The national postal operator is renewing the pushers, clamps and lift gates in its parcel sorting centres. Many sit in gaps too short for an ordinary cylinder. It needs a compact double-acting air cylinder with a single rod, 5,000 a year under one framework contract.

Units from any winning bidder must fit the same bolts, hoses, tools and switches. The operator's depots must be able to replace the seals that wear, using hand tools. The machine's own guide carries each load. The air is filtered but not oiled, and the halls are full of paper dust.

The maker is a turning and milling shop that assembles by hand and has one 100 kN press.

| Need | Target or limit |
|---|---|
| Bore and stroke | 63 mm nominal; 50 mm, never short |
| Theoretical force at 0.6 MPa | push 1,870 N; pull at least 1,500 N |
| Pressure | works from 0.05 to 1.0 MPa; proof 1.6 MPa |
| Guided load, stopped by the cylinder | 2.3 kg at 300 mm/s; 24 kg at 99 mm/s |
| Side load at the extended rod tip | up to 30 N |
| Size with the rod in | 115 mm long, 85 mm wide, 95 mm high |
| Mass | at most 1.2 kg |
| Ambient | -10 to 60 °C |
| Mounting | M8 bolts right through, or M10 screws into either end, on a 60 mm square centred on the rod |
| Air | two Rc1/4 ports (ISO 7-1), both on one side |
| Tool | M10 internal thread in the rod |
| Position signals | T-type magnetic switches on any long side; groove 5.2 mm at the mouth, 6.4 mm inside, 5 mm deep |
| Identity mark | at least 20 x 12 mm, on the port side |

# The design

**1. The end-of-stroke blow sets the loads**

The bore gives π·63²/4 = 3,117 mm², so the push is 1,870 N at 0.6 MPa and 3,117 N at 1.0 MPa.

I allow 0.35 kg for the rod and piston. The two guided loads then carry the same energy: ½·24.35·0.099² = 0.119 J and ½·2.65·0.3² = 0.119 J. I rate the stops at 0.12 J.

Rubber bumpers 3 mm thick would fit the length, but they wear and let the end position shift with pressure. I choose metal stops. At an estimated stiffness of 200 kN/mm, still to be tested, the blow is √(2·0.12·2×10⁸) = 6.9 kN, taken as 7 kN. Adding the thrust at 1.0 MPa puts 10.1 kN on the front closure and 9.8 kN on the rear. Proof pressure gives only 1.6·3,117 = 5.0 kN, so the blow governs.

**2. Fitting the stroke into the gap**

A cylinder with end caps to ISO 15552 measures 121 mm plus stroke between its cap faces. That is 171 mm here, against 115 mm allowed. I put barrel, frame and ports into one block and sink both covers into its bore.

The length adds up from the front: 19 mm to the front stop, 50.4 mm travel, 3.6 mm of magnet holder, 14 mm piston, 7 mm rear cover and 2 mm recess. That makes 96 mm, and the retracted rod stands 8 mm proud. The extra 0.4 mm of travel is there to take up tolerances.

**3. One profile for barrel, ports and switches**

The block is an extruded 6063-T6 section, 77 x 77 mm. Eight switch grooves come with the profile, two toward each long side. The thinnest wall between a groove and the bore is 3.3 mm, so hoop stress at proof is about 1.6·31.5/3.3 = 15 MPa.

A plain side has only 38.5 − 31.5 = 7 mm of metal over the bore, too little for an 11 mm port thread. A rib 7 mm high supplies the rest. The port drilling still leaves just 0.9 mm at the crown of the bore. With proof pressure on one side only, that floor sees about 0.75·1.6·(5.6/0.9)² = 46 MPa, before the airway's edge is counted; doubled there, it is 93 MPa, and 6063-T6 yields at 170 MPa or more.

**4. One cover that opens, one that does not**

Depots need access from one end only. The front cover sits behind a 65 mm snap ring, which leaves the mounting face flat. The ring bears on at least 275 mm² of groove wall: 10.1 kN/275 = 37 MPa.

A second snap ring at the rear would need a 6 mm disc, a 2.5 mm ring and a 3.5 mm land: 12 mm instead of 9 mm. I swage the rear cover's rim into a groove instead. The rim is 1.5 mm thick, and its shear is 9.8 kN/(π·65·1.5) = 32 MPa. Its flat contact under the groove edge is only 0.3 mm wide, which gives about 160 MPa. This is the smallest margin in the closure, so the rear cover is of 5052-H32, which bends without cracking and typically yields at about 190 MPa. Only about 160 MPa is guaranteed, so the flat must be made wider before release.

**5. A 20 mm rod on two short supports**

The pull is 0.6·π(63² − 20²)/4 = 1,682 N. A 25 mm rod would still pull 1,576 N, but it adds mass and needs a larger bush and seal. A 16 mm rod would leave almost no shoulder around the 14 mm spigot that carries the piston.

The rod runs in a 10 mm PTFE-lined bush. An acetal wear ring sits behind the piston seal, as far from the bush as the piston allows. At full stroke the supports are 16.5 mm apart and the tip is 72 mm ahead of the bush's middle. A 30 N side load then puts 131 N on the ring and 161 N on the bush: 0.5 and 0.8 MPa. The rod is C45, ground and hard chromed.

**6. Clamping the piston without crushing the magnet**

A nut behind the piston would add length. A countersunk M8 screw lies inside it. At 20 N m the screw pulls about 12 kN, more than the 7 kN with which a moving load tries to tear the rod away.

The magnet is brittle bonded ferrite. Its holder is 0.1 mm longer than magnet and flange together, so the clamp force goes from piston to holder to rod shoulder and misses the magnet. The holder also lands on the front cover's hub.

**7. Letting air in at both ends**

A 3 mm airway runs from each port to a step of 57 mm diameter, on the front cover and on the piston. Within its stroke, the piston seal never crosses either airway.

At 300 mm/s and 0.5 MPa the piston needs 3,117·300·60·6/10⁶ = 337 litres of free air a minute. I estimate 370 for the airway, to be tested.

Retracted, only a narrow ring on the piston's back touches the rear cover. Four notches feed the recess inside it.

**8. Making 5,000 a year**

- Body: extruded, sawn, ported, bored, drilled, honed, hard anodised. Ports come before boring, so boring removes their burrs.
- Rod cover, piston and magnet holder: 6061-T6, turned from bar. The surfaces that must run true are cut in one chucking.
- Rear cover: turned with a thin collar, flared after fitting.
- Rod: turned, flats milled, shaft and spigot ground in one holding, chromed, polished.
- Label: die-cut PET film.
- Bought: snap ring, bush, rod seal with wiper lip, piston seal, wear ring, magnet, three O-rings, M8 x 20 screw.

There is no cable or hose in the unit. Valve, speed controllers and switches belong to the machine. A cylinder for a lift gate also needs a bought check valve with a hand vent in its box, to be screwed into a port on site; it isn't in the model yet.

**9. Assembly**

1. Fit the greased O-ring to the rear cover and push the cover into the body from behind.
2. Back it with an anvil in the empty bore and flare its collar. I estimate 75 kN, within the press; to be tested.
3. Slide holder, magnet, spigot O-ring and piston onto the rod. Tighten the screw with thread locker.
4. Fit piston seal and wear ring, grease them and the bore, and insert from the front.
5. Fit bush, rod seal and O-ring to the rod cover. Slide it over the rod.
6. Close the snap ring into its groove. Test for leaks and stroke, then apply the label.

For service, prop any raised gate, let the air out of both chambers, on a lift gate with the check valve's hand vent too, and only then remove the snap ring; rod cover, piston and their seals draw out forward.

**10. Check against the brief**

- Bore and stroke: bore met at 63 mm; stroke 50.4 mm nominal, but the length tolerances from snap ring groove to rear cover must be summed and kept within 0.4 mm.
- Force: met; push 1,870 N, pull 1,682 N, before seal friction of about 40 N.
- Lowest pressure: to be tested; the pull is 140 N at 0.05 MPa.
- Highest and proof pressure: at proof the rear rim's flat bears 5.0 kN, about 80 MPa; 1.0 MPa with the full stop blow stays open until it is widened. Proof to be tested.
- Guided loads: 0.119 J each against 0.12 J, a rating that also hangs on that flat; stop life and 300 mm/s to be tested.
- Side load: bearing pressures are low; wear to be tested.
- Size: met; 104 x 77 x 84 mm.
- Mass: about 1.05 kg estimated; to be weighed.
- Ambient: to be tested with the nitrile seals.
- Unoiled air and paper dust: greased for life, with a wiper lip on the rod; seal life in dust to be tested.
- Mounting, ports and rod thread: met; four 8.6 mm holes on a 60 mm square, threaded M10 at both ends, two Rc1/4 ports on the rib, M10 in the rod.
- Switches: grooves met on every side, at 5.2, 6.4 and 5 mm; switching to be tested.
- Identity mark: met; 22 x 14 mm, folded over a bevel.
- Seal replacement: met for rod and piston seals.
- 5,000 a year: not shown; machining and assembly hours have to be worked out.

Trade-offs I accept:

- The heaviest load and highest speed are not allowed together; more energy needs an outside shock absorber.
- The rear O-ring cannot be replaced without destroying the swaged rim.
- Only 0.8 mm of wall lies between the snap ring groove and the nearest switch grooves. It is ahead of the seal, so it holds no pressure. It does carry ring thrust: 10.1 kN/(π·68·0.8) = 59 MPa in plain tension if it were that thin all round, with bending to be worked out before release.
- The rod turns freely, and nothing but seal friction holds it without air.

I don't accept that on a lift gate: 24 kg weighs 24·9.81 = 235 N against about 40 N of friction, and would fall on anyone beneath it. So every cylinder for a lift gate must come with a pilot-operated check valve with an R1/4 thread. It screws into the port that holds the gate up, takes its pilot air from the other port's hose, and shuts the air in when the supply fails. Its hand vent lets out the pressure it traps behind the snap ring. Leaks can still let the gate sink slowly, so the prop stays necessary for service. Before release, the valve must be tested by cutting the air under a raised gate.

design.py (build123d, millimetres) builds the pieces and their assembly, and ends with product, the parts list, where each made piece names the folder of its shop programs. Its other words: bodies: what moves as one, the first standing still; joins: how the copies of a body hold; joints: a tree, each at 0 in the pose drawn; flexible: thin and springy; stops: copies that meet at the end of a range; order: each copy with the way it comes from, and how far; show: about six seconds of the product at work; stands: false if it is held, hung or bolted down; mounted: what a wall, door or bench holds; set: formed after fitting; carries: the load of its use; yearly: how many are made in a year; spec: the ratings, loads, sizes and flows of such a product; drives: what moves each axis; tools: tool points with their payload.

FILE: design.py
"""Compact double-acting air cylinder: 63 mm bore, 50 mm stroke, magnet piston, single rod with a female thread."""

from math import cos, pi, radians, sin, sqrt, tan

from build123d import *

# Each made piece is built along its own z, which runs rearward from its front face; y is toward the ports.
# A size that ends in _AT is measured from the body's front face, with the rod retracted.

# Ratings
BORE, STROKE = 63, 50
TRAVEL = STROKE + 0.4  # from stop to stop: the stroke is held to +1 / 0
SPEED = 300  # mm/s, the highest
WORKING_BAR, HIGHEST_BAR, PROOF_BAR = 6, 10, 16
# The stops are metal on metal, so mass and speed are rated together by their energy; more takes an outside shock absorber
STOP_JOULES = 0.12
STOP_NEWTONS = 7000  # that blow, on stops of 200 kN/mm
PAYLOAD_KG, MOVING_KG = 24, 0.35  # the heaviest load, on an outside guide; rod and piston
LOADED_SPEED = int(1000 * sqrt(2 * STOP_JOULES / (PAYLOAD_KG + MOVING_KG)))  # mm/s with that load
FAST_PAYLOAD_KG = round(2 * STOP_JOULES / (SPEED / 1000) ** 2 - MOVING_KG, 1)  # at the highest speed

# General
EDGE = 0.3  # broken edges
LEAD_ANGLE = 30  # cones that lead a seal in
LEAD = 1 / tan(radians(LEAD_ANGLE))  # their length for each mm of radius
LEAD_IN, LONG_LEAD_IN = 0.5, 1  # lengths of the lead-in chamfers
DRILL_ANGLE = 140
SLIP = 0.1  # play of covers and wear ring in the body, and of rings in their seats

# O-rings and their grooves: 23% squeeze, 77% fill
CORD = 1.5
GLAND_DEPTH, GLAND_WIDTH = 1.15, 2

# Body: the extruded section
SIDE = 77
LENGTH = 96
BEVEL = 4
RIB_WIDTH, RIB_HEIGHT = 22.5, 7
LAND_ANGLE, LAND_RADIUS = 24, 41.5  # the leaning faces beside the rib
LAND_EDGE = 22  # where a land ends, from the middle
DIE_RADIUS = 0.4  # on every corner
# Grooves for T-type cylinder switches
SLOT_MOUTH, SLOT_WIDTH, SLOT_DEPTH, SLOT_LIP = 5.2, 6.4, 5, 1
SLOT_PITCH = 24.5

# Body: mounting, by M8 socket screws right through or M10 screws into either end
BOLT_PITCH = 60
BOLT_HOLE = 8.6
SINK_D = 14
SINK_DEPTH = 9
MOUNT_THREAD, MOUNT_PITCH, MOUNT_DEPTH = 10, 1.5, 18

# Body: ports, Rc1/4 to ISO 7-1, for R1/4 fittings; drawn at the gauge diameter, without the 1:16 taper
PORT_THREAD, PORT_PITCH = 13.157, 1.337
PORT_MOUTH = 14.5
PORT_THREAD_DEPTH = 11  # the deepest that a fitting enters; the standard's 9.4 of full thread and the tap's lead lie within it
PORT_DRILL, PORT_DEPTH = 11.2, 13.1
PORTS_AT = (15, LENGTH - 11)
AIRWAY_D = 3
AIRWAYS_AT = (PORTS_AT[0], LENGTH - 10.5)  # clear of all seals

# Snap ring, JIS B 2804 internal 65, and its groove
SEAT_D = 65
RING_AT = 3.5
RING_GROOVE_D, RING_GROOVE_WIDTH = 68, 2.7
RING_THICKNESS = 2.5
RING_BACK, RING_ENDS = 5.5, 3  # its width opposite the gap and beside the lugs
RING_LUG, RING_LUG_WIDTH, RING_LUG_FLANK = 6.5, 8, 75
RING_EYE = 2.5
RING_GAP = 44  # degrees from eye to eye
RING_TURN = 14  # of the gap, from the top toward the label's side
CONE_AT = 7.6  # the rod cover's seat

# Rod cover
COVER_AT = RING_AT + RING_THICKNESS
BOSS_D, BOSS_HEIGHT, BOSS_FILLET = 35, 5, 0.5
BOSS_AT = COVER_AT - BOSS_HEIGHT
MOUTH_D, MOUTH_LENGTH = 23.5, 1.5
COVER_LENGTH = 18
COVER_END_AT = BOSS_AT + COVER_LENGTH
COVER_FLOAT = 0.3  # to its seat, so that the snap ring always opens; air holds the cover against the ring
COVER_GLAND_AT = 10
RELIEF_D = 57  # air steps on rod cover and piston
COVER_STEP_AT = 13.5
HUB_D, HUB_HEIGHT = 34, 3  # round the bush; the stroke ends on it
THROAT_D = 20.5  # between seal and bush
BUSH_D, BUSH_LENGTH, BUSH_SEAT, BUSH_PRESS = 23, 10, 10.2, 0.05  # ISO 3547 wrapped bush in an H7 seat

# Rod seal: a U-cup with a wiper lip
WIPER_D, WIPER_LENGTH = 22.5, 1.2
ROD_SEAL_D, ROD_SEAL_WIDTH, ROD_SEAL_GROOVE = 28, 4.5, 4.8
LIP, LIP_SQUEEZE, WIPER_SQUEEZE = 1.2, 0.35, 0.2

# Rear cover: it lies on a cone like the rod cover, and its rim is swaged into a groove
REAR_THICKNESS, REAR_RECESS = 7, 2
REAR_DISC = 6  # its thickness within the rim
REAR_AT = LENGTH - REAR_RECESS - REAR_THICKNESS
REAR_GLAND = 1
SWAGE_D, SWAGE_WIDTH = 67, 1.5
# A 90 degree cone punch turns this thin collar outward, and its sloping top wedges under the groove's edge
COLLAR_WIDTH, COLLAR_HEIGHT, COLLAR_FALL, COLLAR_FILLET = 1.2, 1.5, 0.4, 0.8
FLARE_D, FLARE_FILLET = 66.2, 2  # as swaged: it stays clear of the groove's floor, so that the body isn't stretched

# Piston, its seal and its wear ring
PISTON_D = 62.5  # clear of the bore: it rides on the wear ring
PISTON_LENGTH, PISTON_STEP = 14, 11  # overall, and of its rim
PISTON_AT = REAR_AT - PISTON_LENGTH
RECESS_D, RECESS_DEPTH = 52, 0.5  # in its back: only the ring round it lands on the rear cover
NOTCH_WIDTH = 6  # four notches in that ring let the air into the recess
PISTON_LAND, PISTON_GROOVE, MIDDLE_LAND = 1.5, 3, 1.2
PISTON_SEAL_BORE, PISTON_SEAL_WIDTH, PISTON_SEAL_WAIST, PISTON_SEAL_SQUEEZE = 53, 2.5, 1.8, 0.75
WEAR_WALL, WEAR_WIDTH, WEAR_GAP = 1.5, 4, 2  # behind the seal, as far from the bush as it can be
SOCKET_DEPTH = 6.5
SCREW_D, SCREW_PITCH, SCREW_LENGTH = 8, 1.25, 20  # ISO 10642, class 10.9, tightened to 20 N m (12 kN) with thread locker
SCREW_HEAD, SCREW_KEY, SCREW_KEY_DEPTH = 17.92, 5, 3.5
SCREW_HOLE, SCREW_SUNK = 9, 0.3

# Magnet for the cylinder switches, and the holder that keeps it against the piston and lands on the rod cover
MAGNET_D, MAGNET_BORE, MAGNET_WIDTH = 62, 50, 4
HOLDER_D, HOLDER_FLANGE = 58, 2
HOLDER_LENGTH = HOLDER_FLANGE + MAGNET_WIDTH + SLIP  # the screw's load passes the magnet by
HOLDER_AT = PISTON_AT - HOLDER_LENGTH
SHOULDER_AT = COVER_END_AT + TRAVEL
POCKET_D, POCKET_DEPTH = HUB_D + 2, SHOULDER_AT - HOLDER_AT  # it takes the rod cover's hub

# Piston rod
ROD_D = 20
ROD_PLAY = 0.07  # f8 once it is chromed
ROD_OUT = 8
TIP_CHAMFER = 0.8
FLATS, FLAT_LENGTH = 17, 7.5  # for a 17 mm spanner
ROD_TURN = 12  # the rod turns freely
TIP_THREAD, TIP_PITCH, TIP_MOUTH = 10, 1.5, 11
CENTRE_ANGLE = 60  # both holes open in a centre, on which the rod is ground
TIP_THREAD_DEPTH, TIP_DRILL_DEPTH = 15, 20
SPIGOT_D, SPIGOT_PLAY = 14, 0.04
SPIGOT_GAP = 0.5  # at its end, so that the screw clamps piston and magnet holder to the shoulder
SPIGOT_LENGTH = PISTON_AT - SHOULDER_AT + SOCKET_DEPTH - SPIGOT_GAP
SPIGOT_GLAND_AT = PISTON_AT + 2
NECK_D, NECK_WIDTH = 13.5, 1.5  # grinding relief at the shoulder
SCREW_THREAD_DEPTH, SCREW_DRILL_DEPTH = 17, 21
ROD_SHOULDER = ROD_OUT + SHOULDER_AT
ROD_LENGTH = ROD_SHOULDER + SPIGOT_LENGTH

# Label
LABEL_AT, LABEL_LENGTH = 40.5, 22
LABEL_TOP, LABEL_BEVEL = 9, 5  # its width on the shoulder and on the bevel
LABEL_FILM = 0.1

HALF = SIDE / 2
RIB_TOP = HALF + RIB_HEIGHT


def turned(line, mode=Mode.ADD):
    """Revolves a closed line of (diameter, z) about z."""
    with BuildSketch(Plane.XZ, mode=Mode.PRIVATE) as half_section:
        Polygon(*[(d / 2, z) for d, z in line], align=None)
    return revolve([Plane.XZ * face for face in half_section.sketch_local.faces()], Axis.Z, mode=mode)


def groove(root, over, start, width):
    """The section of a square groove between two diameters."""
    return [(root, start), (over, start), (over, start + width), (root, start + width)]


def tapped_hole(thread, pitch, mouth, thread_depth, drill_depth, face=0, way=1):
    """The section of a countersunk blind tapped hole that enters at z = face."""
    core = thread - pitch
    point = core / 2 / tan(radians(DRILL_ANGLE / 2))
    line = [(0, 0), (mouth, 0), (thread, (mouth - thread) / 2 / tan(radians(CENTRE_ANGLE / 2))), (thread, thread_depth), (core, thread_depth), (core, drill_depth), (0, drill_depth + point)]
    return [(d, face + way * depth) for d, depth in line]


def section_corners():
    """The corners of the extruded section, clockwise from the rib."""

    def slot(angle, face, offset=0):
        """A switch groove in the face that looks `angle` degrees clockwise from the top."""
        wall = [(SLOT_MOUTH / 2, face), (SLOT_MOUTH / 2, face - SLOT_LIP), (SLOT_WIDTH / 2, face - SLOT_LIP - (SLOT_WIDTH - SLOT_MOUTH) / 2), (SLOT_WIDTH / 2, face - SLOT_DEPTH)]
        both = [(offset - across, out) for across, out in wall] + [(offset + across, out) for across, out in reversed(wall)]
        c, s = cos(radians(angle)), sin(radians(angle))
        return [(across * c + out * s, out * c - across * s) for across, out in both]

    def on_land(x):
        return x, (LAND_RADIUS - x * sin(radians(LAND_ANGLE))) / cos(radians(LAND_ANGLE))

    valley = on_land(LAND_EDGE)
    half = [
        (RIB_WIDTH / 2, RIB_TOP), on_land(RIB_WIDTH / 2), *slot(LAND_ANGLE, LAND_RADIUS), valley,
        (LAND_EDGE + HALF - valley[1], HALF), (HALF - BEVEL, HALF), (HALF, HALF - BEVEL),
        *slot(90, HALF, -SLOT_PITCH / 2), *slot(90, HALF, SLOT_PITCH / 2),
        (HALF, BEVEL - HALF), (HALF - BEVEL, -HALF), *slot(180, HALF, -SLOT_PITCH / 2),
    ]
    return half + [(-x, y) for x, y in reversed(half)]


def make_section():
    """The outside of the extrusion, with the die's corner radii."""
    with BuildSketch() as section:
        Polygon(*reversed(section_corners()), align=None)
        fillet(section.vertices(), DIE_RADIUS)
    return section.sketch


# The body's inside, as (diameter, z): each cover's seat, with the cone that leads its O-ring into the bore
CONE_LENGTH = (SEAT_D - BORE) / 2 * LEAD
SWAGE_AT = LENGTH - REAR_RECESS - SWAGE_WIDTH
FRONT_SEAT = [(SEAT_D + 2 * EDGE, 0), (SEAT_D, EDGE), (SEAT_D, CONE_AT), (BORE, CONE_AT + CONE_LENGTH)]
REAR_SEAT = [(BORE, SWAGE_AT - CONE_LENGTH), (SEAT_D, SWAGE_AT), (SEAT_D, LENGTH - EDGE), (SEAT_D + 2 * EDGE, LENGTH)]


def make_body():
    with BuildPart() as body:
        extrude(make_section(), LENGTH, dir=(0, 0, 1))
        # Bore, cover seats and their grooves
        turned([(0, 0), *FRONT_SEAT, *REAR_SEAT, (0, LENGTH)], Mode.SUBTRACT)
        turned(groove(BORE, RING_GROOVE_D, RING_AT, RING_GROOVE_WIDTH), Mode.SUBTRACT)
        turned(groove(BORE, SWAGE_D, SWAGE_AT, SWAGE_WIDTH), Mode.SUBTRACT)
        # Mounting holes, alike at both ends
        for end in (Plane.XY.rotated((180, 0, 0)), Plane.XY.offset(LENGTH)):
            with Locations(end), GridLocations(BOLT_PITCH, BOLT_PITCH, 2, 2):
                CounterSinkHole(SINK_D / 2, SINK_D / 2 + EDGE, SINK_DEPTH, 90)
                with Locations((0, 0, -SINK_DEPTH)):
                    CounterSinkHole(MOUNT_THREAD / 2, MOUNT_THREAD / 2 + EDGE, MOUNT_DEPTH, 90)
        with GridLocations(BOLT_PITCH, BOLT_PITCH, 2, 2):
            Hole(BOLT_HOLE / 2)
        # Ports and the airways from their floors into the bore
        rib = Plane((0, RIB_TOP, 0), x_dir=(0, 0, 1), z_dir=(0, 1, 0))
        with Locations(rib), Locations(*[(at, 0) for at in PORTS_AT]):
            CounterSinkHole(PORT_THREAD / 2, PORT_MOUTH / 2, PORT_THREAD_DEPTH, 90)
            Hole(PORT_DRILL / 2, PORT_DEPTH)
        with Locations(rib), Locations(*[(at, 0) for at in AIRWAYS_AT]):
            Hole(AIRWAY_D / 2, RIB_TOP)
    return body.part


# The rod cover, from the face of its boss
FLANGE_D, PILOT_D = SEAT_D - 2 * SLIP, BORE - SLIP
COVER_CONE = CONE_AT - COVER_FLOAT - BOSS_AT + (SEAT_D - FLANGE_D) / 2 * LEAD
COVER_STEP, COVER_BACK = COVER_STEP_AT - BOSS_AT, COVER_LENGTH - HUB_HEIGHT
COVER_FRONT = [(BOSS_D - 2 * EDGE, 0), (BOSS_D, EDGE), (BOSS_D, BOSS_HEIGHT), (FLANGE_D - 2 * EDGE, BOSS_HEIGHT), (FLANGE_D, BOSS_HEIGHT + EDGE)]
COVER_RIM = [
    (FLANGE_D, COVER_CONE), (PILOT_D, COVER_CONE + (FLANGE_D - PILOT_D) / 2 * LEAD),
    (PILOT_D, COVER_STEP - EDGE), (PILOT_D - 2 * EDGE, COVER_STEP), (RELIEF_D, COVER_STEP),
    (RELIEF_D, COVER_BACK - EDGE), (RELIEF_D - 2 * EDGE, COVER_BACK), (HUB_D, COVER_BACK),
    (HUB_D, COVER_LENGTH - EDGE), (HUB_D - 2 * EDGE, COVER_LENGTH),
]
COVER_BORE = [
    (BUSH_D + 2 * LEAD_IN / LEAD, COVER_LENGTH), (BUSH_D, COVER_LENGTH - LEAD_IN), (BUSH_D, COVER_LENGTH - BUSH_SEAT),
    (THROAT_D, COVER_LENGTH - BUSH_SEAT), (THROAT_D, MOUTH_LENGTH + ROD_SEAL_GROOVE),
]
COVER_MOUTH = [(MOUTH_D, MOUTH_LENGTH + ROD_SEAL_GROOVE), (MOUTH_D, EDGE), (MOUTH_D + 2 * EDGE, 0)]


def make_rod_cover():
    with BuildPart() as cover:
        turned([*COVER_FRONT, *COVER_RIM, *COVER_BORE, *COVER_MOUTH])
        boss_root = cover.edges().filter_by(GeomType.CIRCLE).filter_by_position(Axis.Z, BOSS_HEIGHT, BOSS_HEIGHT).sort_by(SortBy.RADIUS)[0]
        fillet(boss_root, BOSS_FILLET)
        turned(groove(BORE - 2 * GLAND_DEPTH, BORE, COVER_GLAND_AT - BOSS_AT, GLAND_WIDTH), Mode.SUBTRACT)
        turned(groove(THROAT_D, ROD_SEAL_D, MOUTH_LENGTH, ROD_SEAL_GROOVE), Mode.SUBTRACT)
    return cover.part


# The rear cover, from its inner face
REAR_D = SEAT_D - SLIP
REAR_CONE = SWAGE_AT - REAR_AT - SLIP / 2 * LEAD
REAR_RIM = [(PILOT_D - 2 * EDGE, 0), (PILOT_D, EDGE), (PILOT_D, REAR_CONE - CONE_LENGTH), (REAR_D, REAR_CONE)]
COLLAR_TOP, COLLAR_BORE = REAR_DISC + COLLAR_HEIGHT, REAR_D - 2 * COLLAR_WIDTH
COLLAR_ROOT, COLLAR_CREST = (COLLAR_BORE, REAR_DISC), (COLLAR_BORE, COLLAR_TOP)
COLLAR = [(REAR_D, COLLAR_TOP - COLLAR_FALL), COLLAR_CREST]
FLARE = [
    (REAR_D, SWAGE_AT - REAR_AT), (FLARE_D - EDGE, SWAGE_AT - REAR_AT), (FLARE_D, REAR_THICKNESS - EDGE),
    (FLARE_D - 2 * EDGE, REAR_THICKNESS), (COLLAR_BORE + 2 * (REAR_THICKNESS - REAR_DISC), REAR_THICKNESS),
]


def make_rear_cover(swaged=True):
    with BuildPart() as cover:
        turned([(0, 0), *REAR_RIM, *(FLARE if swaged else COLLAR), COLLAR_ROOT, (0, REAR_DISC)])
        collar_root = cover.edges().filter_by(GeomType.CIRCLE).filter_by_position(Axis.Z, REAR_DISC, REAR_DISC)
        fillet(collar_root, FLARE_FILLET if swaged else COLLAR_FILLET)
        turned(groove(BORE - 2 * GLAND_DEPTH, BORE, REAR_GLAND, GLAND_WIDTH), Mode.SUBTRACT)
    return cover.part


# The piston, from the face that bears on the magnet holder
WEAR_D, WEAR_START = BORE - SLIP, PISTON_LAND + PISTON_GROOVE + MIDDLE_LAND
WEAR_ROOT, WEAR_GROOVE = WEAR_D - 2 * WEAR_WALL, WEAR_WIDTH + SLIP
RECESS_FLOOR = PISTON_LENGTH - RECESS_DEPTH
PISTON_RIM = [(PISTON_D - 2 * EDGE, 0), (PISTON_D, EDGE), (PISTON_D, PISTON_STEP - EDGE)]
PISTON_BACK = [(PISTON_D - 2 * EDGE, PISTON_STEP), (RELIEF_D, PISTON_STEP), (RELIEF_D, PISTON_LENGTH - EDGE), (RELIEF_D - 2 * EDGE, PISTON_LENGTH)]
PISTON_RECESS = [(RECESS_D, PISTON_LENGTH), (RECESS_D - 2 * RECESS_DEPTH, RECESS_FLOOR)]
PISTON_SOCKET = [(SPIGOT_D + 2 * LONG_LEAD_IN / LEAD, 0), (SPIGOT_D, LONG_LEAD_IN), (SPIGOT_D, SOCKET_DEPTH)]
SCREW_SINK = SCREW_HEAD + 2 * SCREW_SUNK


def make_piston():
    with BuildPart() as piston:
        turned([(0, 0), *PISTON_RIM, *PISTON_BACK, *PISTON_RECESS, (0, RECESS_FLOOR)])
        turned(groove(PISTON_SEAL_BORE, BORE, PISTON_LAND, PISTON_GROOVE), Mode.SUBTRACT)
        turned(groove(WEAR_ROOT, BORE, WEAR_START, WEAR_GROOVE), Mode.SUBTRACT)
        turned([(0, 0), *PISTON_SOCKET, (0, SOCKET_DEPTH)], Mode.SUBTRACT)
        with Locations((0, 0, RECESS_FLOOR)):
            CounterSinkHole(SCREW_HOLE / 2, SCREW_SINK / 2, counter_sink_angle=90)
        with BuildSketch(Plane.XY.offset(RECESS_FLOOR)), PolarLocations(RELIEF_D / 2, 4):
            Rectangle(2 * NOTCH_WIDTH, NOTCH_WIDTH)
        extrude(amount=RECESS_DEPTH, mode=Mode.SUBTRACT)
    return piston.part


# The magnet holder, from the face of its flange
MAGNET_SEAT = MAGNET_BORE - 2 * SLIP
HOLDER_FRONT = [(HOLDER_D - 2 * EDGE, 0), (HOLDER_D, EDGE)]
HOLDER_SEAT = [(HOLDER_D, HOLDER_FLANGE), (MAGNET_SEAT, HOLDER_FLANGE), (MAGNET_SEAT, HOLDER_LENGTH - EDGE), (MAGNET_SEAT - 2 * EDGE, HOLDER_LENGTH)]
HOLDER_POCKET = [(POCKET_D + 2 * EDGE, 0), (POCKET_D, EDGE), (POCKET_D, POCKET_DEPTH)]


def make_magnet_holder():
    with BuildPart() as holder:
        turned([(0, 0), *HOLDER_FRONT, *HOLDER_SEAT, (0, HOLDER_LENGTH)])
        turned([(0, 0), *HOLDER_POCKET, (0, POCKET_DEPTH)], Mode.SUBTRACT)
        Hole(SPIGOT_D / 2)
        chamfer(holder.edges().filter_by(GeomType.CIRCLE).group_by(SortBy.RADIUS)[0], EDGE)
    return holder.part


# The piston rod, from its tip
SHAFT_D, SPIGOT_SHAFT = ROD_D - ROD_PLAY, SPIGOT_D - SPIGOT_PLAY
ROD_SHAFT = [(SHAFT_D - 2 * TIP_CHAMFER, 0), (SHAFT_D, TIP_CHAMFER * LEAD), (SHAFT_D, ROD_SHOULDER - EDGE)]
ROD_SPIGOT = [(SHAFT_D - 2 * EDGE, ROD_SHOULDER), (SPIGOT_SHAFT, ROD_SHOULDER), (SPIGOT_SHAFT, ROD_LENGTH - LONG_LEAD_IN), (SPIGOT_SHAFT - 2 * LONG_LEAD_IN / LEAD, ROD_LENGTH)]
SCREW_MOUTH = SCREW_D + 2 * EDGE


def make_rod():
    with BuildPart() as rod:
        turned([(0, 0), *ROD_SHAFT, *ROD_SPIGOT, (0, ROD_LENGTH)])
        turned(groove(SPIGOT_D - 2 * GLAND_DEPTH, SPIGOT_D, ROD_OUT + SPIGOT_GLAND_AT, GLAND_WIDTH), Mode.SUBTRACT)
        turned(groove(NECK_D, SPIGOT_D, ROD_SHOULDER, NECK_WIDTH), Mode.SUBTRACT)
        turned(tapped_hole(TIP_THREAD, TIP_PITCH, TIP_MOUTH, TIP_THREAD_DEPTH, TIP_DRILL_DEPTH), Mode.SUBTRACT)
        turned(tapped_hole(SCREW_D, SCREW_PITCH, SCREW_MOUTH, SCREW_THREAD_DEPTH, SCREW_DRILL_DEPTH, ROD_LENGTH, -1), Mode.SUBTRACT)
        with BuildSketch(Plane.XZ):  # the flats run out in a ramp
            Polygon((FLATS / 2, 0), (ROD_D / 2, 0), (ROD_D / 2, FLAT_LENGTH + (ROD_D - FLATS) / 2 / LEAD), (FLATS / 2, FLAT_LENGTH), align=None)
            mirror(about=Plane.YZ)
        extrude(amount=ROD_D / 2, both=True, mode=Mode.SUBTRACT)
    return rod.part


def make_label():
    """Blank film that folds over the bevel; its origin is at the fold."""
    with BuildPart() as label:
        with BuildSketch():
            with BuildLine():
                down = LABEL_BEVEL * cos(radians(45))
                FilletPolyline((LABEL_TOP, 0), (0, 0), (-down, -down), radius=DIE_RADIUS)
                offset(amount=LABEL_FILM, side=Side.RIGHT)
            make_face()
        extrude(amount=LABEL_LENGTH, dir=(0, 0, 1))
    return label.part


# Bought parts


def make_snap_ring():
    """As it sits in its groove, with the gap toward +y."""
    outer = RING_GROOVE_D / 2
    lugs = dict(radius=outer - RING_LUG / 2, count=2, start_angle=90 - RING_GAP / 2, angular_range=RING_GAP, endpoint=True)
    with BuildPart() as ring:
        with BuildSketch() as outline:
            Circle(outer)
            with Locations((0, (RING_BACK - RING_ENDS) / 2)):
                Circle(outer - (RING_BACK + RING_ENDS) / 2, mode=Mode.SUBTRACT)
            reach = SIDE * tan(radians(RING_GAP / 2))
            Polygon((0, 0), (reach, SIDE), (-reach, SIDE), align=None, mode=Mode.SUBTRACT)
            with PolarLocations(**lugs):
                Trapezoid(RING_LUG_WIDTH, RING_LUG + EDGE, RING_LUG_FLANK, rotation=90)
            Circle(outer, mode=Mode.INTERSECT)
            fillet(outline.vertices().sort_by_distance((0, 0, 0))[:4], RING_EYE / 2)
            with PolarLocations(**lugs):
                Circle(RING_EYE / 2, mode=Mode.SUBTRACT)
        extrude(amount=RING_THICKNESS)
    return ring.part


def make_o_ring(root):
    """Stretched onto a groove's root diameter, with its cord drawn round."""
    with BuildPart() as ring:
        Torus((root + CORD) / 2, CORD / 2)
    return ring.part


def make_bush():
    with BuildPart() as bush:
        with BuildSketch():
            Circle((BUSH_D + BUSH_PRESS) / 2)
            Circle(ROD_D / 2, mode=Mode.SUBTRACT)
        extrude(amount=BUSH_LENGTH)
        chamfer(bush.edges().filter_by(GeomType.CIRCLE).group_by(SortBy.RADIUS)[-1], LEAD_IN)
    return bush.part


def make_rod_seal():
    """A U-cup that opens toward the piston, with a wiper lip ahead of its heel; the lips are drawn free."""
    inner, outer, middle = ROD_D - 2 * LIP_SQUEEZE, ROD_SEAL_D + 2 * LIP_SQUEEZE, (ROD_D + ROD_SEAL_D) / 2
    width, heel_bore, heel_d = ROD_SEAL_WIDTH, THROAT_D, ROD_SEAL_D - 2 * SLIP
    wiper = [(heel_bore, 0), (ROD_D - 2 * WIPER_SQUEEZE, -WIPER_LENGTH), (ROD_D + LIP, -WIPER_LENGTH), (WIPER_D, 0)]
    outer_lip = [(heel_d, 0), (heel_d, width / 3), (outer, width - LIP / 2), (outer - LIP / 2, width), (outer - 2 * LIP, width)]
    hollow = [(middle + LIP, width / 2), (middle - LIP, width / 2)]
    inner_lip = [(inner + 2 * LIP, width), (inner + LIP / 2, width), (inner, width - LIP / 2), (heel_bore, width / 3)]
    with BuildPart() as seal:
        turned([*wiper, *outer_lip, *hollow, *inner_lip])
    return seal.part


def make_piston_seal():
    """Two round beads and a waist between them; the outer bead is drawn free."""
    inner, outer = PISTON_SEAL_BORE / 2, BORE / 2 + PISTON_SEAL_SQUEEZE
    beads = outer - inner - PISTON_SEAL_WIDTH
    with BuildPart() as seal:
        with BuildSketch(Plane.XZ), Locations(((inner + outer) / 2, 0)):
            Rectangle(beads, PISTON_SEAL_WAIST)
            with GridLocations(beads, 0, 2, 1):
                Circle(PISTON_SEAL_WIDTH / 2)
        revolve(axis=Axis.Z)
    return seal.part


def make_wear_ring():
    """A band with a slanted gap, which opens to pass the piston's rim and lets the air through to the seal."""
    with BuildPart() as ring:
        turned(groove(WEAR_ROOT, WEAR_D, 0, WEAR_WIDTH))
        with BuildSketch(Plane.YZ), Locations((0, WEAR_WIDTH / 2)):
            Rectangle(WEAR_GAP, 3 * WEAR_WIDTH, rotation=45)
        extrude(amount=BORE, mode=Mode.SUBTRACT)
    return ring.part


def make_magnet():
    with BuildPart() as magnet:
        with BuildSketch():
            Circle(MAGNET_D / 2)
            Circle(MAGNET_BORE / 2, mode=Mode.SUBTRACT)
        extrude(amount=MAGNET_WIDTH)
        chamfer(magnet.edges().filter_by(GeomType.CIRCLE), EDGE)
    return magnet.part


def make_screw():
    """ISO 10642, with the top of its head at z = 0."""
    with BuildPart() as screw:
        turned([(0, 0), (SCREW_HEAD, 0), (SCREW_D, (SCREW_D - SCREW_HEAD) / 2), (SCREW_D, -SCREW_LENGTH), (0, -SCREW_LENGTH)])
        with BuildSketch():
            RegularPolygon(SCREW_KEY / 2, 6, major_radius=False)
        extrude(amount=-SCREW_KEY_DEPTH, mode=Mode.SUBTRACT)
    return screw.part


def on_axis(at, turn=0):
    """The place of a piece on the bore's axis, `at` behind the front face."""
    return Location((at, 0, HALF), (90, 90, 0)) * Location((0, 0, 0), (0, 0, turn))


if __name__ == "__main__":
    assembly = Compound(children=[
        on_axis(0) * make_body(),  # Body-1
        on_axis(BOSS_AT) * make_rod_cover(),  # Rod cover-1
        on_axis(RING_AT, RING_TURN) * make_snap_ring(),  # Snap ring-1
        on_axis(COVER_GLAND_AT + GLAND_WIDTH / 2) * make_o_ring(BORE - 2 * GLAND_DEPTH),  # Cover O-ring-1
        on_axis(COVER_END_AT - BUSH_SEAT) * make_bush(),  # Rod bush-1
        on_axis(BOSS_AT + MOUTH_LENGTH) * make_rod_seal(),  # Rod seal-1
        on_axis(REAR_AT) * make_rear_cover(),  # Rear cover-1
        on_axis(REAR_AT + REAR_GLAND + GLAND_WIDTH / 2) * make_o_ring(BORE - 2 * GLAND_DEPTH),  # Rear O-ring-1
        on_axis(-ROD_OUT, -ROD_TURN) * make_rod(),  # Piston rod-1
        on_axis(HOLDER_AT) * make_magnet_holder(),  # Magnet holder-1
        on_axis(PISTON_AT - MAGNET_WIDTH) * make_magnet(),  # Magnet-1
        on_axis(SPIGOT_GLAND_AT + GLAND_WIDTH / 2) * make_o_ring(SPIGOT_D - 2 * GLAND_DEPTH),  # Spigot O-ring-1
        on_axis(PISTON_AT) * make_piston(),  # Piston-1
        on_axis(PISTON_AT + PISTON_LAND + PISTON_GROOVE / 2) * make_piston_seal(),  # Piston seal-1
        on_axis(PISTON_AT + WEAR_START) * make_wear_ring(),  # Wear ring-1
        on_axis(PISTON_AT + RECESS_FLOOR - SCREW_SUNK) * make_screw(),  # Piston screw-1
        on_axis(LABEL_AT) * Location((BEVEL - HALF, HALF, 0)) * make_label(),  # Label-1
    ])

PUSH, PULL = pi * BORE**2 / 40, pi * (BORE**2 - ROD_D**2) / 40  # newtons a bar
FRONT, REAR = [-1, 0, 0], [1, 0, 0]
PORT_MOUTHS = [[at, 0, HALF + RIB_TOP - 2] for at in PORTS_AT]
FRONT_CHAMBER = [COVER_END_AT + STROKE / 2, 0, HALF + (ROD_D + BORE) / 4]
REAR_CHAMBER = [AIRWAYS_AT[1], 0, HALF - (RELIEF_D + BORE) / 4]

product = {
    "name": "Compact double-acting air cylinder, 63 mm bore, 50 mm stroke, with magnet",
    "yearly": 5000,
    "pieces": {
        "Body": {"folder": "body", "material": "aluminium 6063-T6", "finish": "hard anodised aluminium"},
        "Rod cover": {"folder": "rod_cover", "material": "aluminium 6061-T6", "finish": "aluminium"},
        "Rear cover": {"folder": "rear_cover", "material": "aluminium 5052-H32", "finish": "aluminium", "set": True},
        "Piston": {"folder": "piston", "material": "aluminium 6061-T6", "finish": "aluminium"},
        "Magnet holder": {"folder": "magnet_holder", "material": "aluminium 6061-T6", "finish": "aluminium"},
        "Piston rod": {"folder": "rod", "material": "steel C45", "finish": "chrome"},
        "Label": {"folder": "label", "material": "PET", "finish": "white plastic"},  # self-adhesive
        "Snap ring": {"bought": "internal retaining ring (circlip) JIS B 2804 65 x 2.5, phosphated", "material": "spring steel", "finish": "blackened steel", "flexible": True},
        "Rod bush": {"bought": "wrapped dry bush ISO 3547 20 x 23 x 10, steel-backed bronze and PTFE", "material": "phosphor bronze", "finish": "bronze", "grams": 8},
        "Rod seal": {"bought": "pneumatic rod seal with wiper lip 20 x 28 x 4.5, NBR 70", "material": "rubber NBR", "finish": "black rubber"},
        "Piston seal": {"bought": "double-acting pneumatic piston seal 63 x 53 x 2.5, NBR 70", "material": "rubber NBR", "finish": "black rubber"},
        "Wear ring": {"bought": "split piston wear ring (guide band) 63 x 60 x 4, POM", "material": "acetal (POM)", "finish": "white plastic", "flexible": True},
        "Magnet": {"bought": "cylinder ring magnet 62 x 50 x 4, plastic-bonded ferrite, axially magnetised", "material": "bonded ferrite", "finish": "dark brown plastic", "grams": 15},
        "Cover O-ring": {"bought": "ORING 60x1.5", "material": "rubber NBR", "finish": "black rubber"},
        "Rear O-ring": {"bought": "ORING 60x1.5", "material": "rubber NBR", "finish": "black rubber"},
        "Spigot O-ring": {"bought": "ORING 11.5x1.5", "material": "rubber NBR", "finish": "black rubber"},
        "Piston screw": {"bought": f"ISO10642 M{SCREW_D}x{SCREW_LENGTH}"},
    },
    "bodies": {
        "barrel": ["Body-1"],
        "rod": ["Piston rod-1", "Magnet holder-1", "Magnet-1", "Spigot O-ring-1", "Piston-1", "Piston seal-1", "Wear ring-1", "Piston screw-1"],
    },
    "joins": [
        ["Rod bush-1", "Rod cover-1", "press"],
        ["Snap ring-1", "Body-1", "snap"],  # closed with pliers, it opens into its groove
        ["Rear cover-1", "Body-1", "stake"],  # swaged all round
        ["Piston screw-1", "Piston rod-1", "glue"],  # thread locker
        ["Label-1", "Body-1", "glue"],
    ],
    "joints": [
        {"name": "rod", "type": "turn-slide", "on": "barrel", "moves": "rod", "at": [COVER_END_AT - BUSH_SEAT / 2, 0, HALF], "axis": FRONT, "range": [0, TRAVEL]},  # it turns all round
    ],
    "stops": [
        {"joint": "rod.slide", "at": 0, "between": ["Piston-1", "Rear cover-1"]},
        {"joint": "rod.slide", "at": TRAVEL, "between": ["Magnet holder-1", "Rod cover-1"]},
    ],
    # Supply: filtered air at 0.5 to 10 bar from the machine's 5/2 valve. The rear port pushes the rod out and the front port
    # pulls it back. The rod's turning is free, not driven. The machine's own switches, in any of the eight grooves, sense the
    # magnet at each end of the stroke; there is no board or cable. Bore, rod and seals are greased for life and need no oil mist.
    # Rated and peak are the push at 6 and 10 bar; the pull is 10% less, and the seals take about 40 N of either
    "drives": [{"joint": "rod.slide", "by": ["Body-1", "Piston-1"], "rated": round(PUSH * WORKING_BAR), "peak": round(PUSH * HIGHEST_BAR), "speed": SPEED, "brake": False}],
    "tools": [{  # the load is moved along the axis on the machine's own guide, not hung on the rod
        "on": "Piston rod-1", "at": [-ROD_OUT, 0, HALF], "payload_kg": PAYLOAD_KG,
        "speed_at_full_payload": LOADED_SPEED, "payload_kg_at_full_speed": FAST_PAYLOAD_KG, "stop_joules": STOP_JOULES,
    }],
    "order": [
        {"put": ["Body-1"]},
        {"group": "rear cover", "steps": [
            {"put": ["Rear cover-1"]},
            {"put": ["Rear O-ring-1"], "from": FRONT, "travel": 10},
        ]},
        {"put": ["@rear cover"], "from": REAR, "travel": 15},  # its O-ring greased; then it is swaged over an anvil in the empty bore
        {"group": "piston and rod", "steps": [
            {"put": ["Piston rod-1"]},
            {"put": ["Magnet holder-1"], "from": REAR, "travel": 20},
            {"put": ["Magnet-1"], "from": REAR, "travel": 20},
            {"put": ["Spigot O-ring-1"], "from": REAR, "travel": 10},
            {"put": ["Piston-1"], "from": REAR, "travel": 15},
            {"put": ["Piston screw-1"], "from": REAR, "travel": 25},
            {"put": ["Piston seal-1"], "from": REAR, "travel": 20},
            {"put": ["Wear ring-1"], "from": REAR, "travel": 15},
        ]},
        {"put": ["@piston and rod"], "from": FRONT, "travel": 100},  # bore, rod, seal and wear ring take lithium grease NLGI 2 first
        {"group": "rod cover", "steps": [
            {"put": ["Rod cover-1"]},
            {"put": ["Rod bush-1"], "from": REAR, "travel": 15},
            {"put": ["Rod seal-1"], "from": FRONT, "travel": 15},  # its lips filled with the same grease, and folded to pass the mouth
            {"put": ["Cover O-ring-1"], "from": REAR, "travel": 15},
        ]},
        {"put": ["@rod cover"], "from": FRONT, "travel": 35},
        {"put": ["Snap ring-1"], "from": FRONT, "travel": 20},  # with it out again, cover, piston and their seals draw out forward
        {"put": ["Label-1"], "from": [0, -0.4, 1], "travel": 15},
    ],
    "show": [
        {"move": {"rod.slide": TRAVEL}, "seconds": 0.6},
        {"move": {"rod.slide": TRAVEL}, "seconds": 0.6},
        {"move": {"rod.slide": 0}, "seconds": 0.6},
        {"move": {"rod.slide": 0}, "seconds": 0.4},
        {"move": {"rod.slide": TRAVEL}, "seconds": 0.3},
        {"move": {"rod.slide": TRAVEL}, "seconds": 0.3},
        {"move": {"rod.slide": 0}, "seconds": 0.3},
        {"move": {"rod.slide": 0}, "seconds": 0.4},
        {"move": {"rod.slide": TRAVEL}, "seconds": 0.6},
        {"move": {"rod.turn": 180}, "seconds": 1.3},
        {"move": {"rod.slide": 0}, "seconds": 0.6},
    ],
    "stands": False,  # four bolts hold it to its machine
    "mounted": ["Body-1"],
    "carries": [{"on": ["Piston rod-1"], "newtons": round(PUSH * HIGHEST_BAR), "way": REAR}],
    "spec": {
        "size": [ROD_OUT + LENGTH, SIDE, SIDE + RIB_HEIGHT],
        "grams": 1050,
        "mates": [["Body-1", "Rc1/4"], ["Body-1", f"holes {BOLT_PITCH}"], ["Body-1", f"M{MOUNT_THREAD}"], ["Piston rod-1", f"M{TIP_THREAD}"]],
        "work": [{"drive": "rod.slide", "by": "fluid", "out": "rod.slide", "travel": TRAVEL, "newtons": round(0.7 * PUSH * WORKING_BAR), "rated": round(PUSH * WORKING_BAR)}],
        "loads": [
            {"in": "Body-1", "bar": PROOF_BAR},
            # The rated blow on top of the highest thrust, which is about twice what the proof pressure gives
            {"on": "Rear cover-1", "newtons": STOP_NEWTONS + round(PULL * HIGHEST_BAR), "way": REAR},
            {"on": "Rod cover-1", "newtons": STOP_NEWTONS + round(PUSH * HIGHEST_BAR), "way": FRONT},
            {"on": "Piston rod-1", "newtons": STOP_NEWTONS, "way": FRONT},  # the load's inertia, through the piston screw
        ],
        "flows": [  # each port ends in its own chamber; the piston seal parts the two
            {"of": "air", "bar": HIGHEST_BAR, "in": PORT_MOUTHS[0], "out": FRONT_CHAMBER, "bore": AIRWAY_D},
            {"of": "air", "bar": HIGHEST_BAR, "in": PORT_MOUTHS[1], "out": REAR_CHAMBER, "bore": AIRWAY_D},
        ],
    },
}
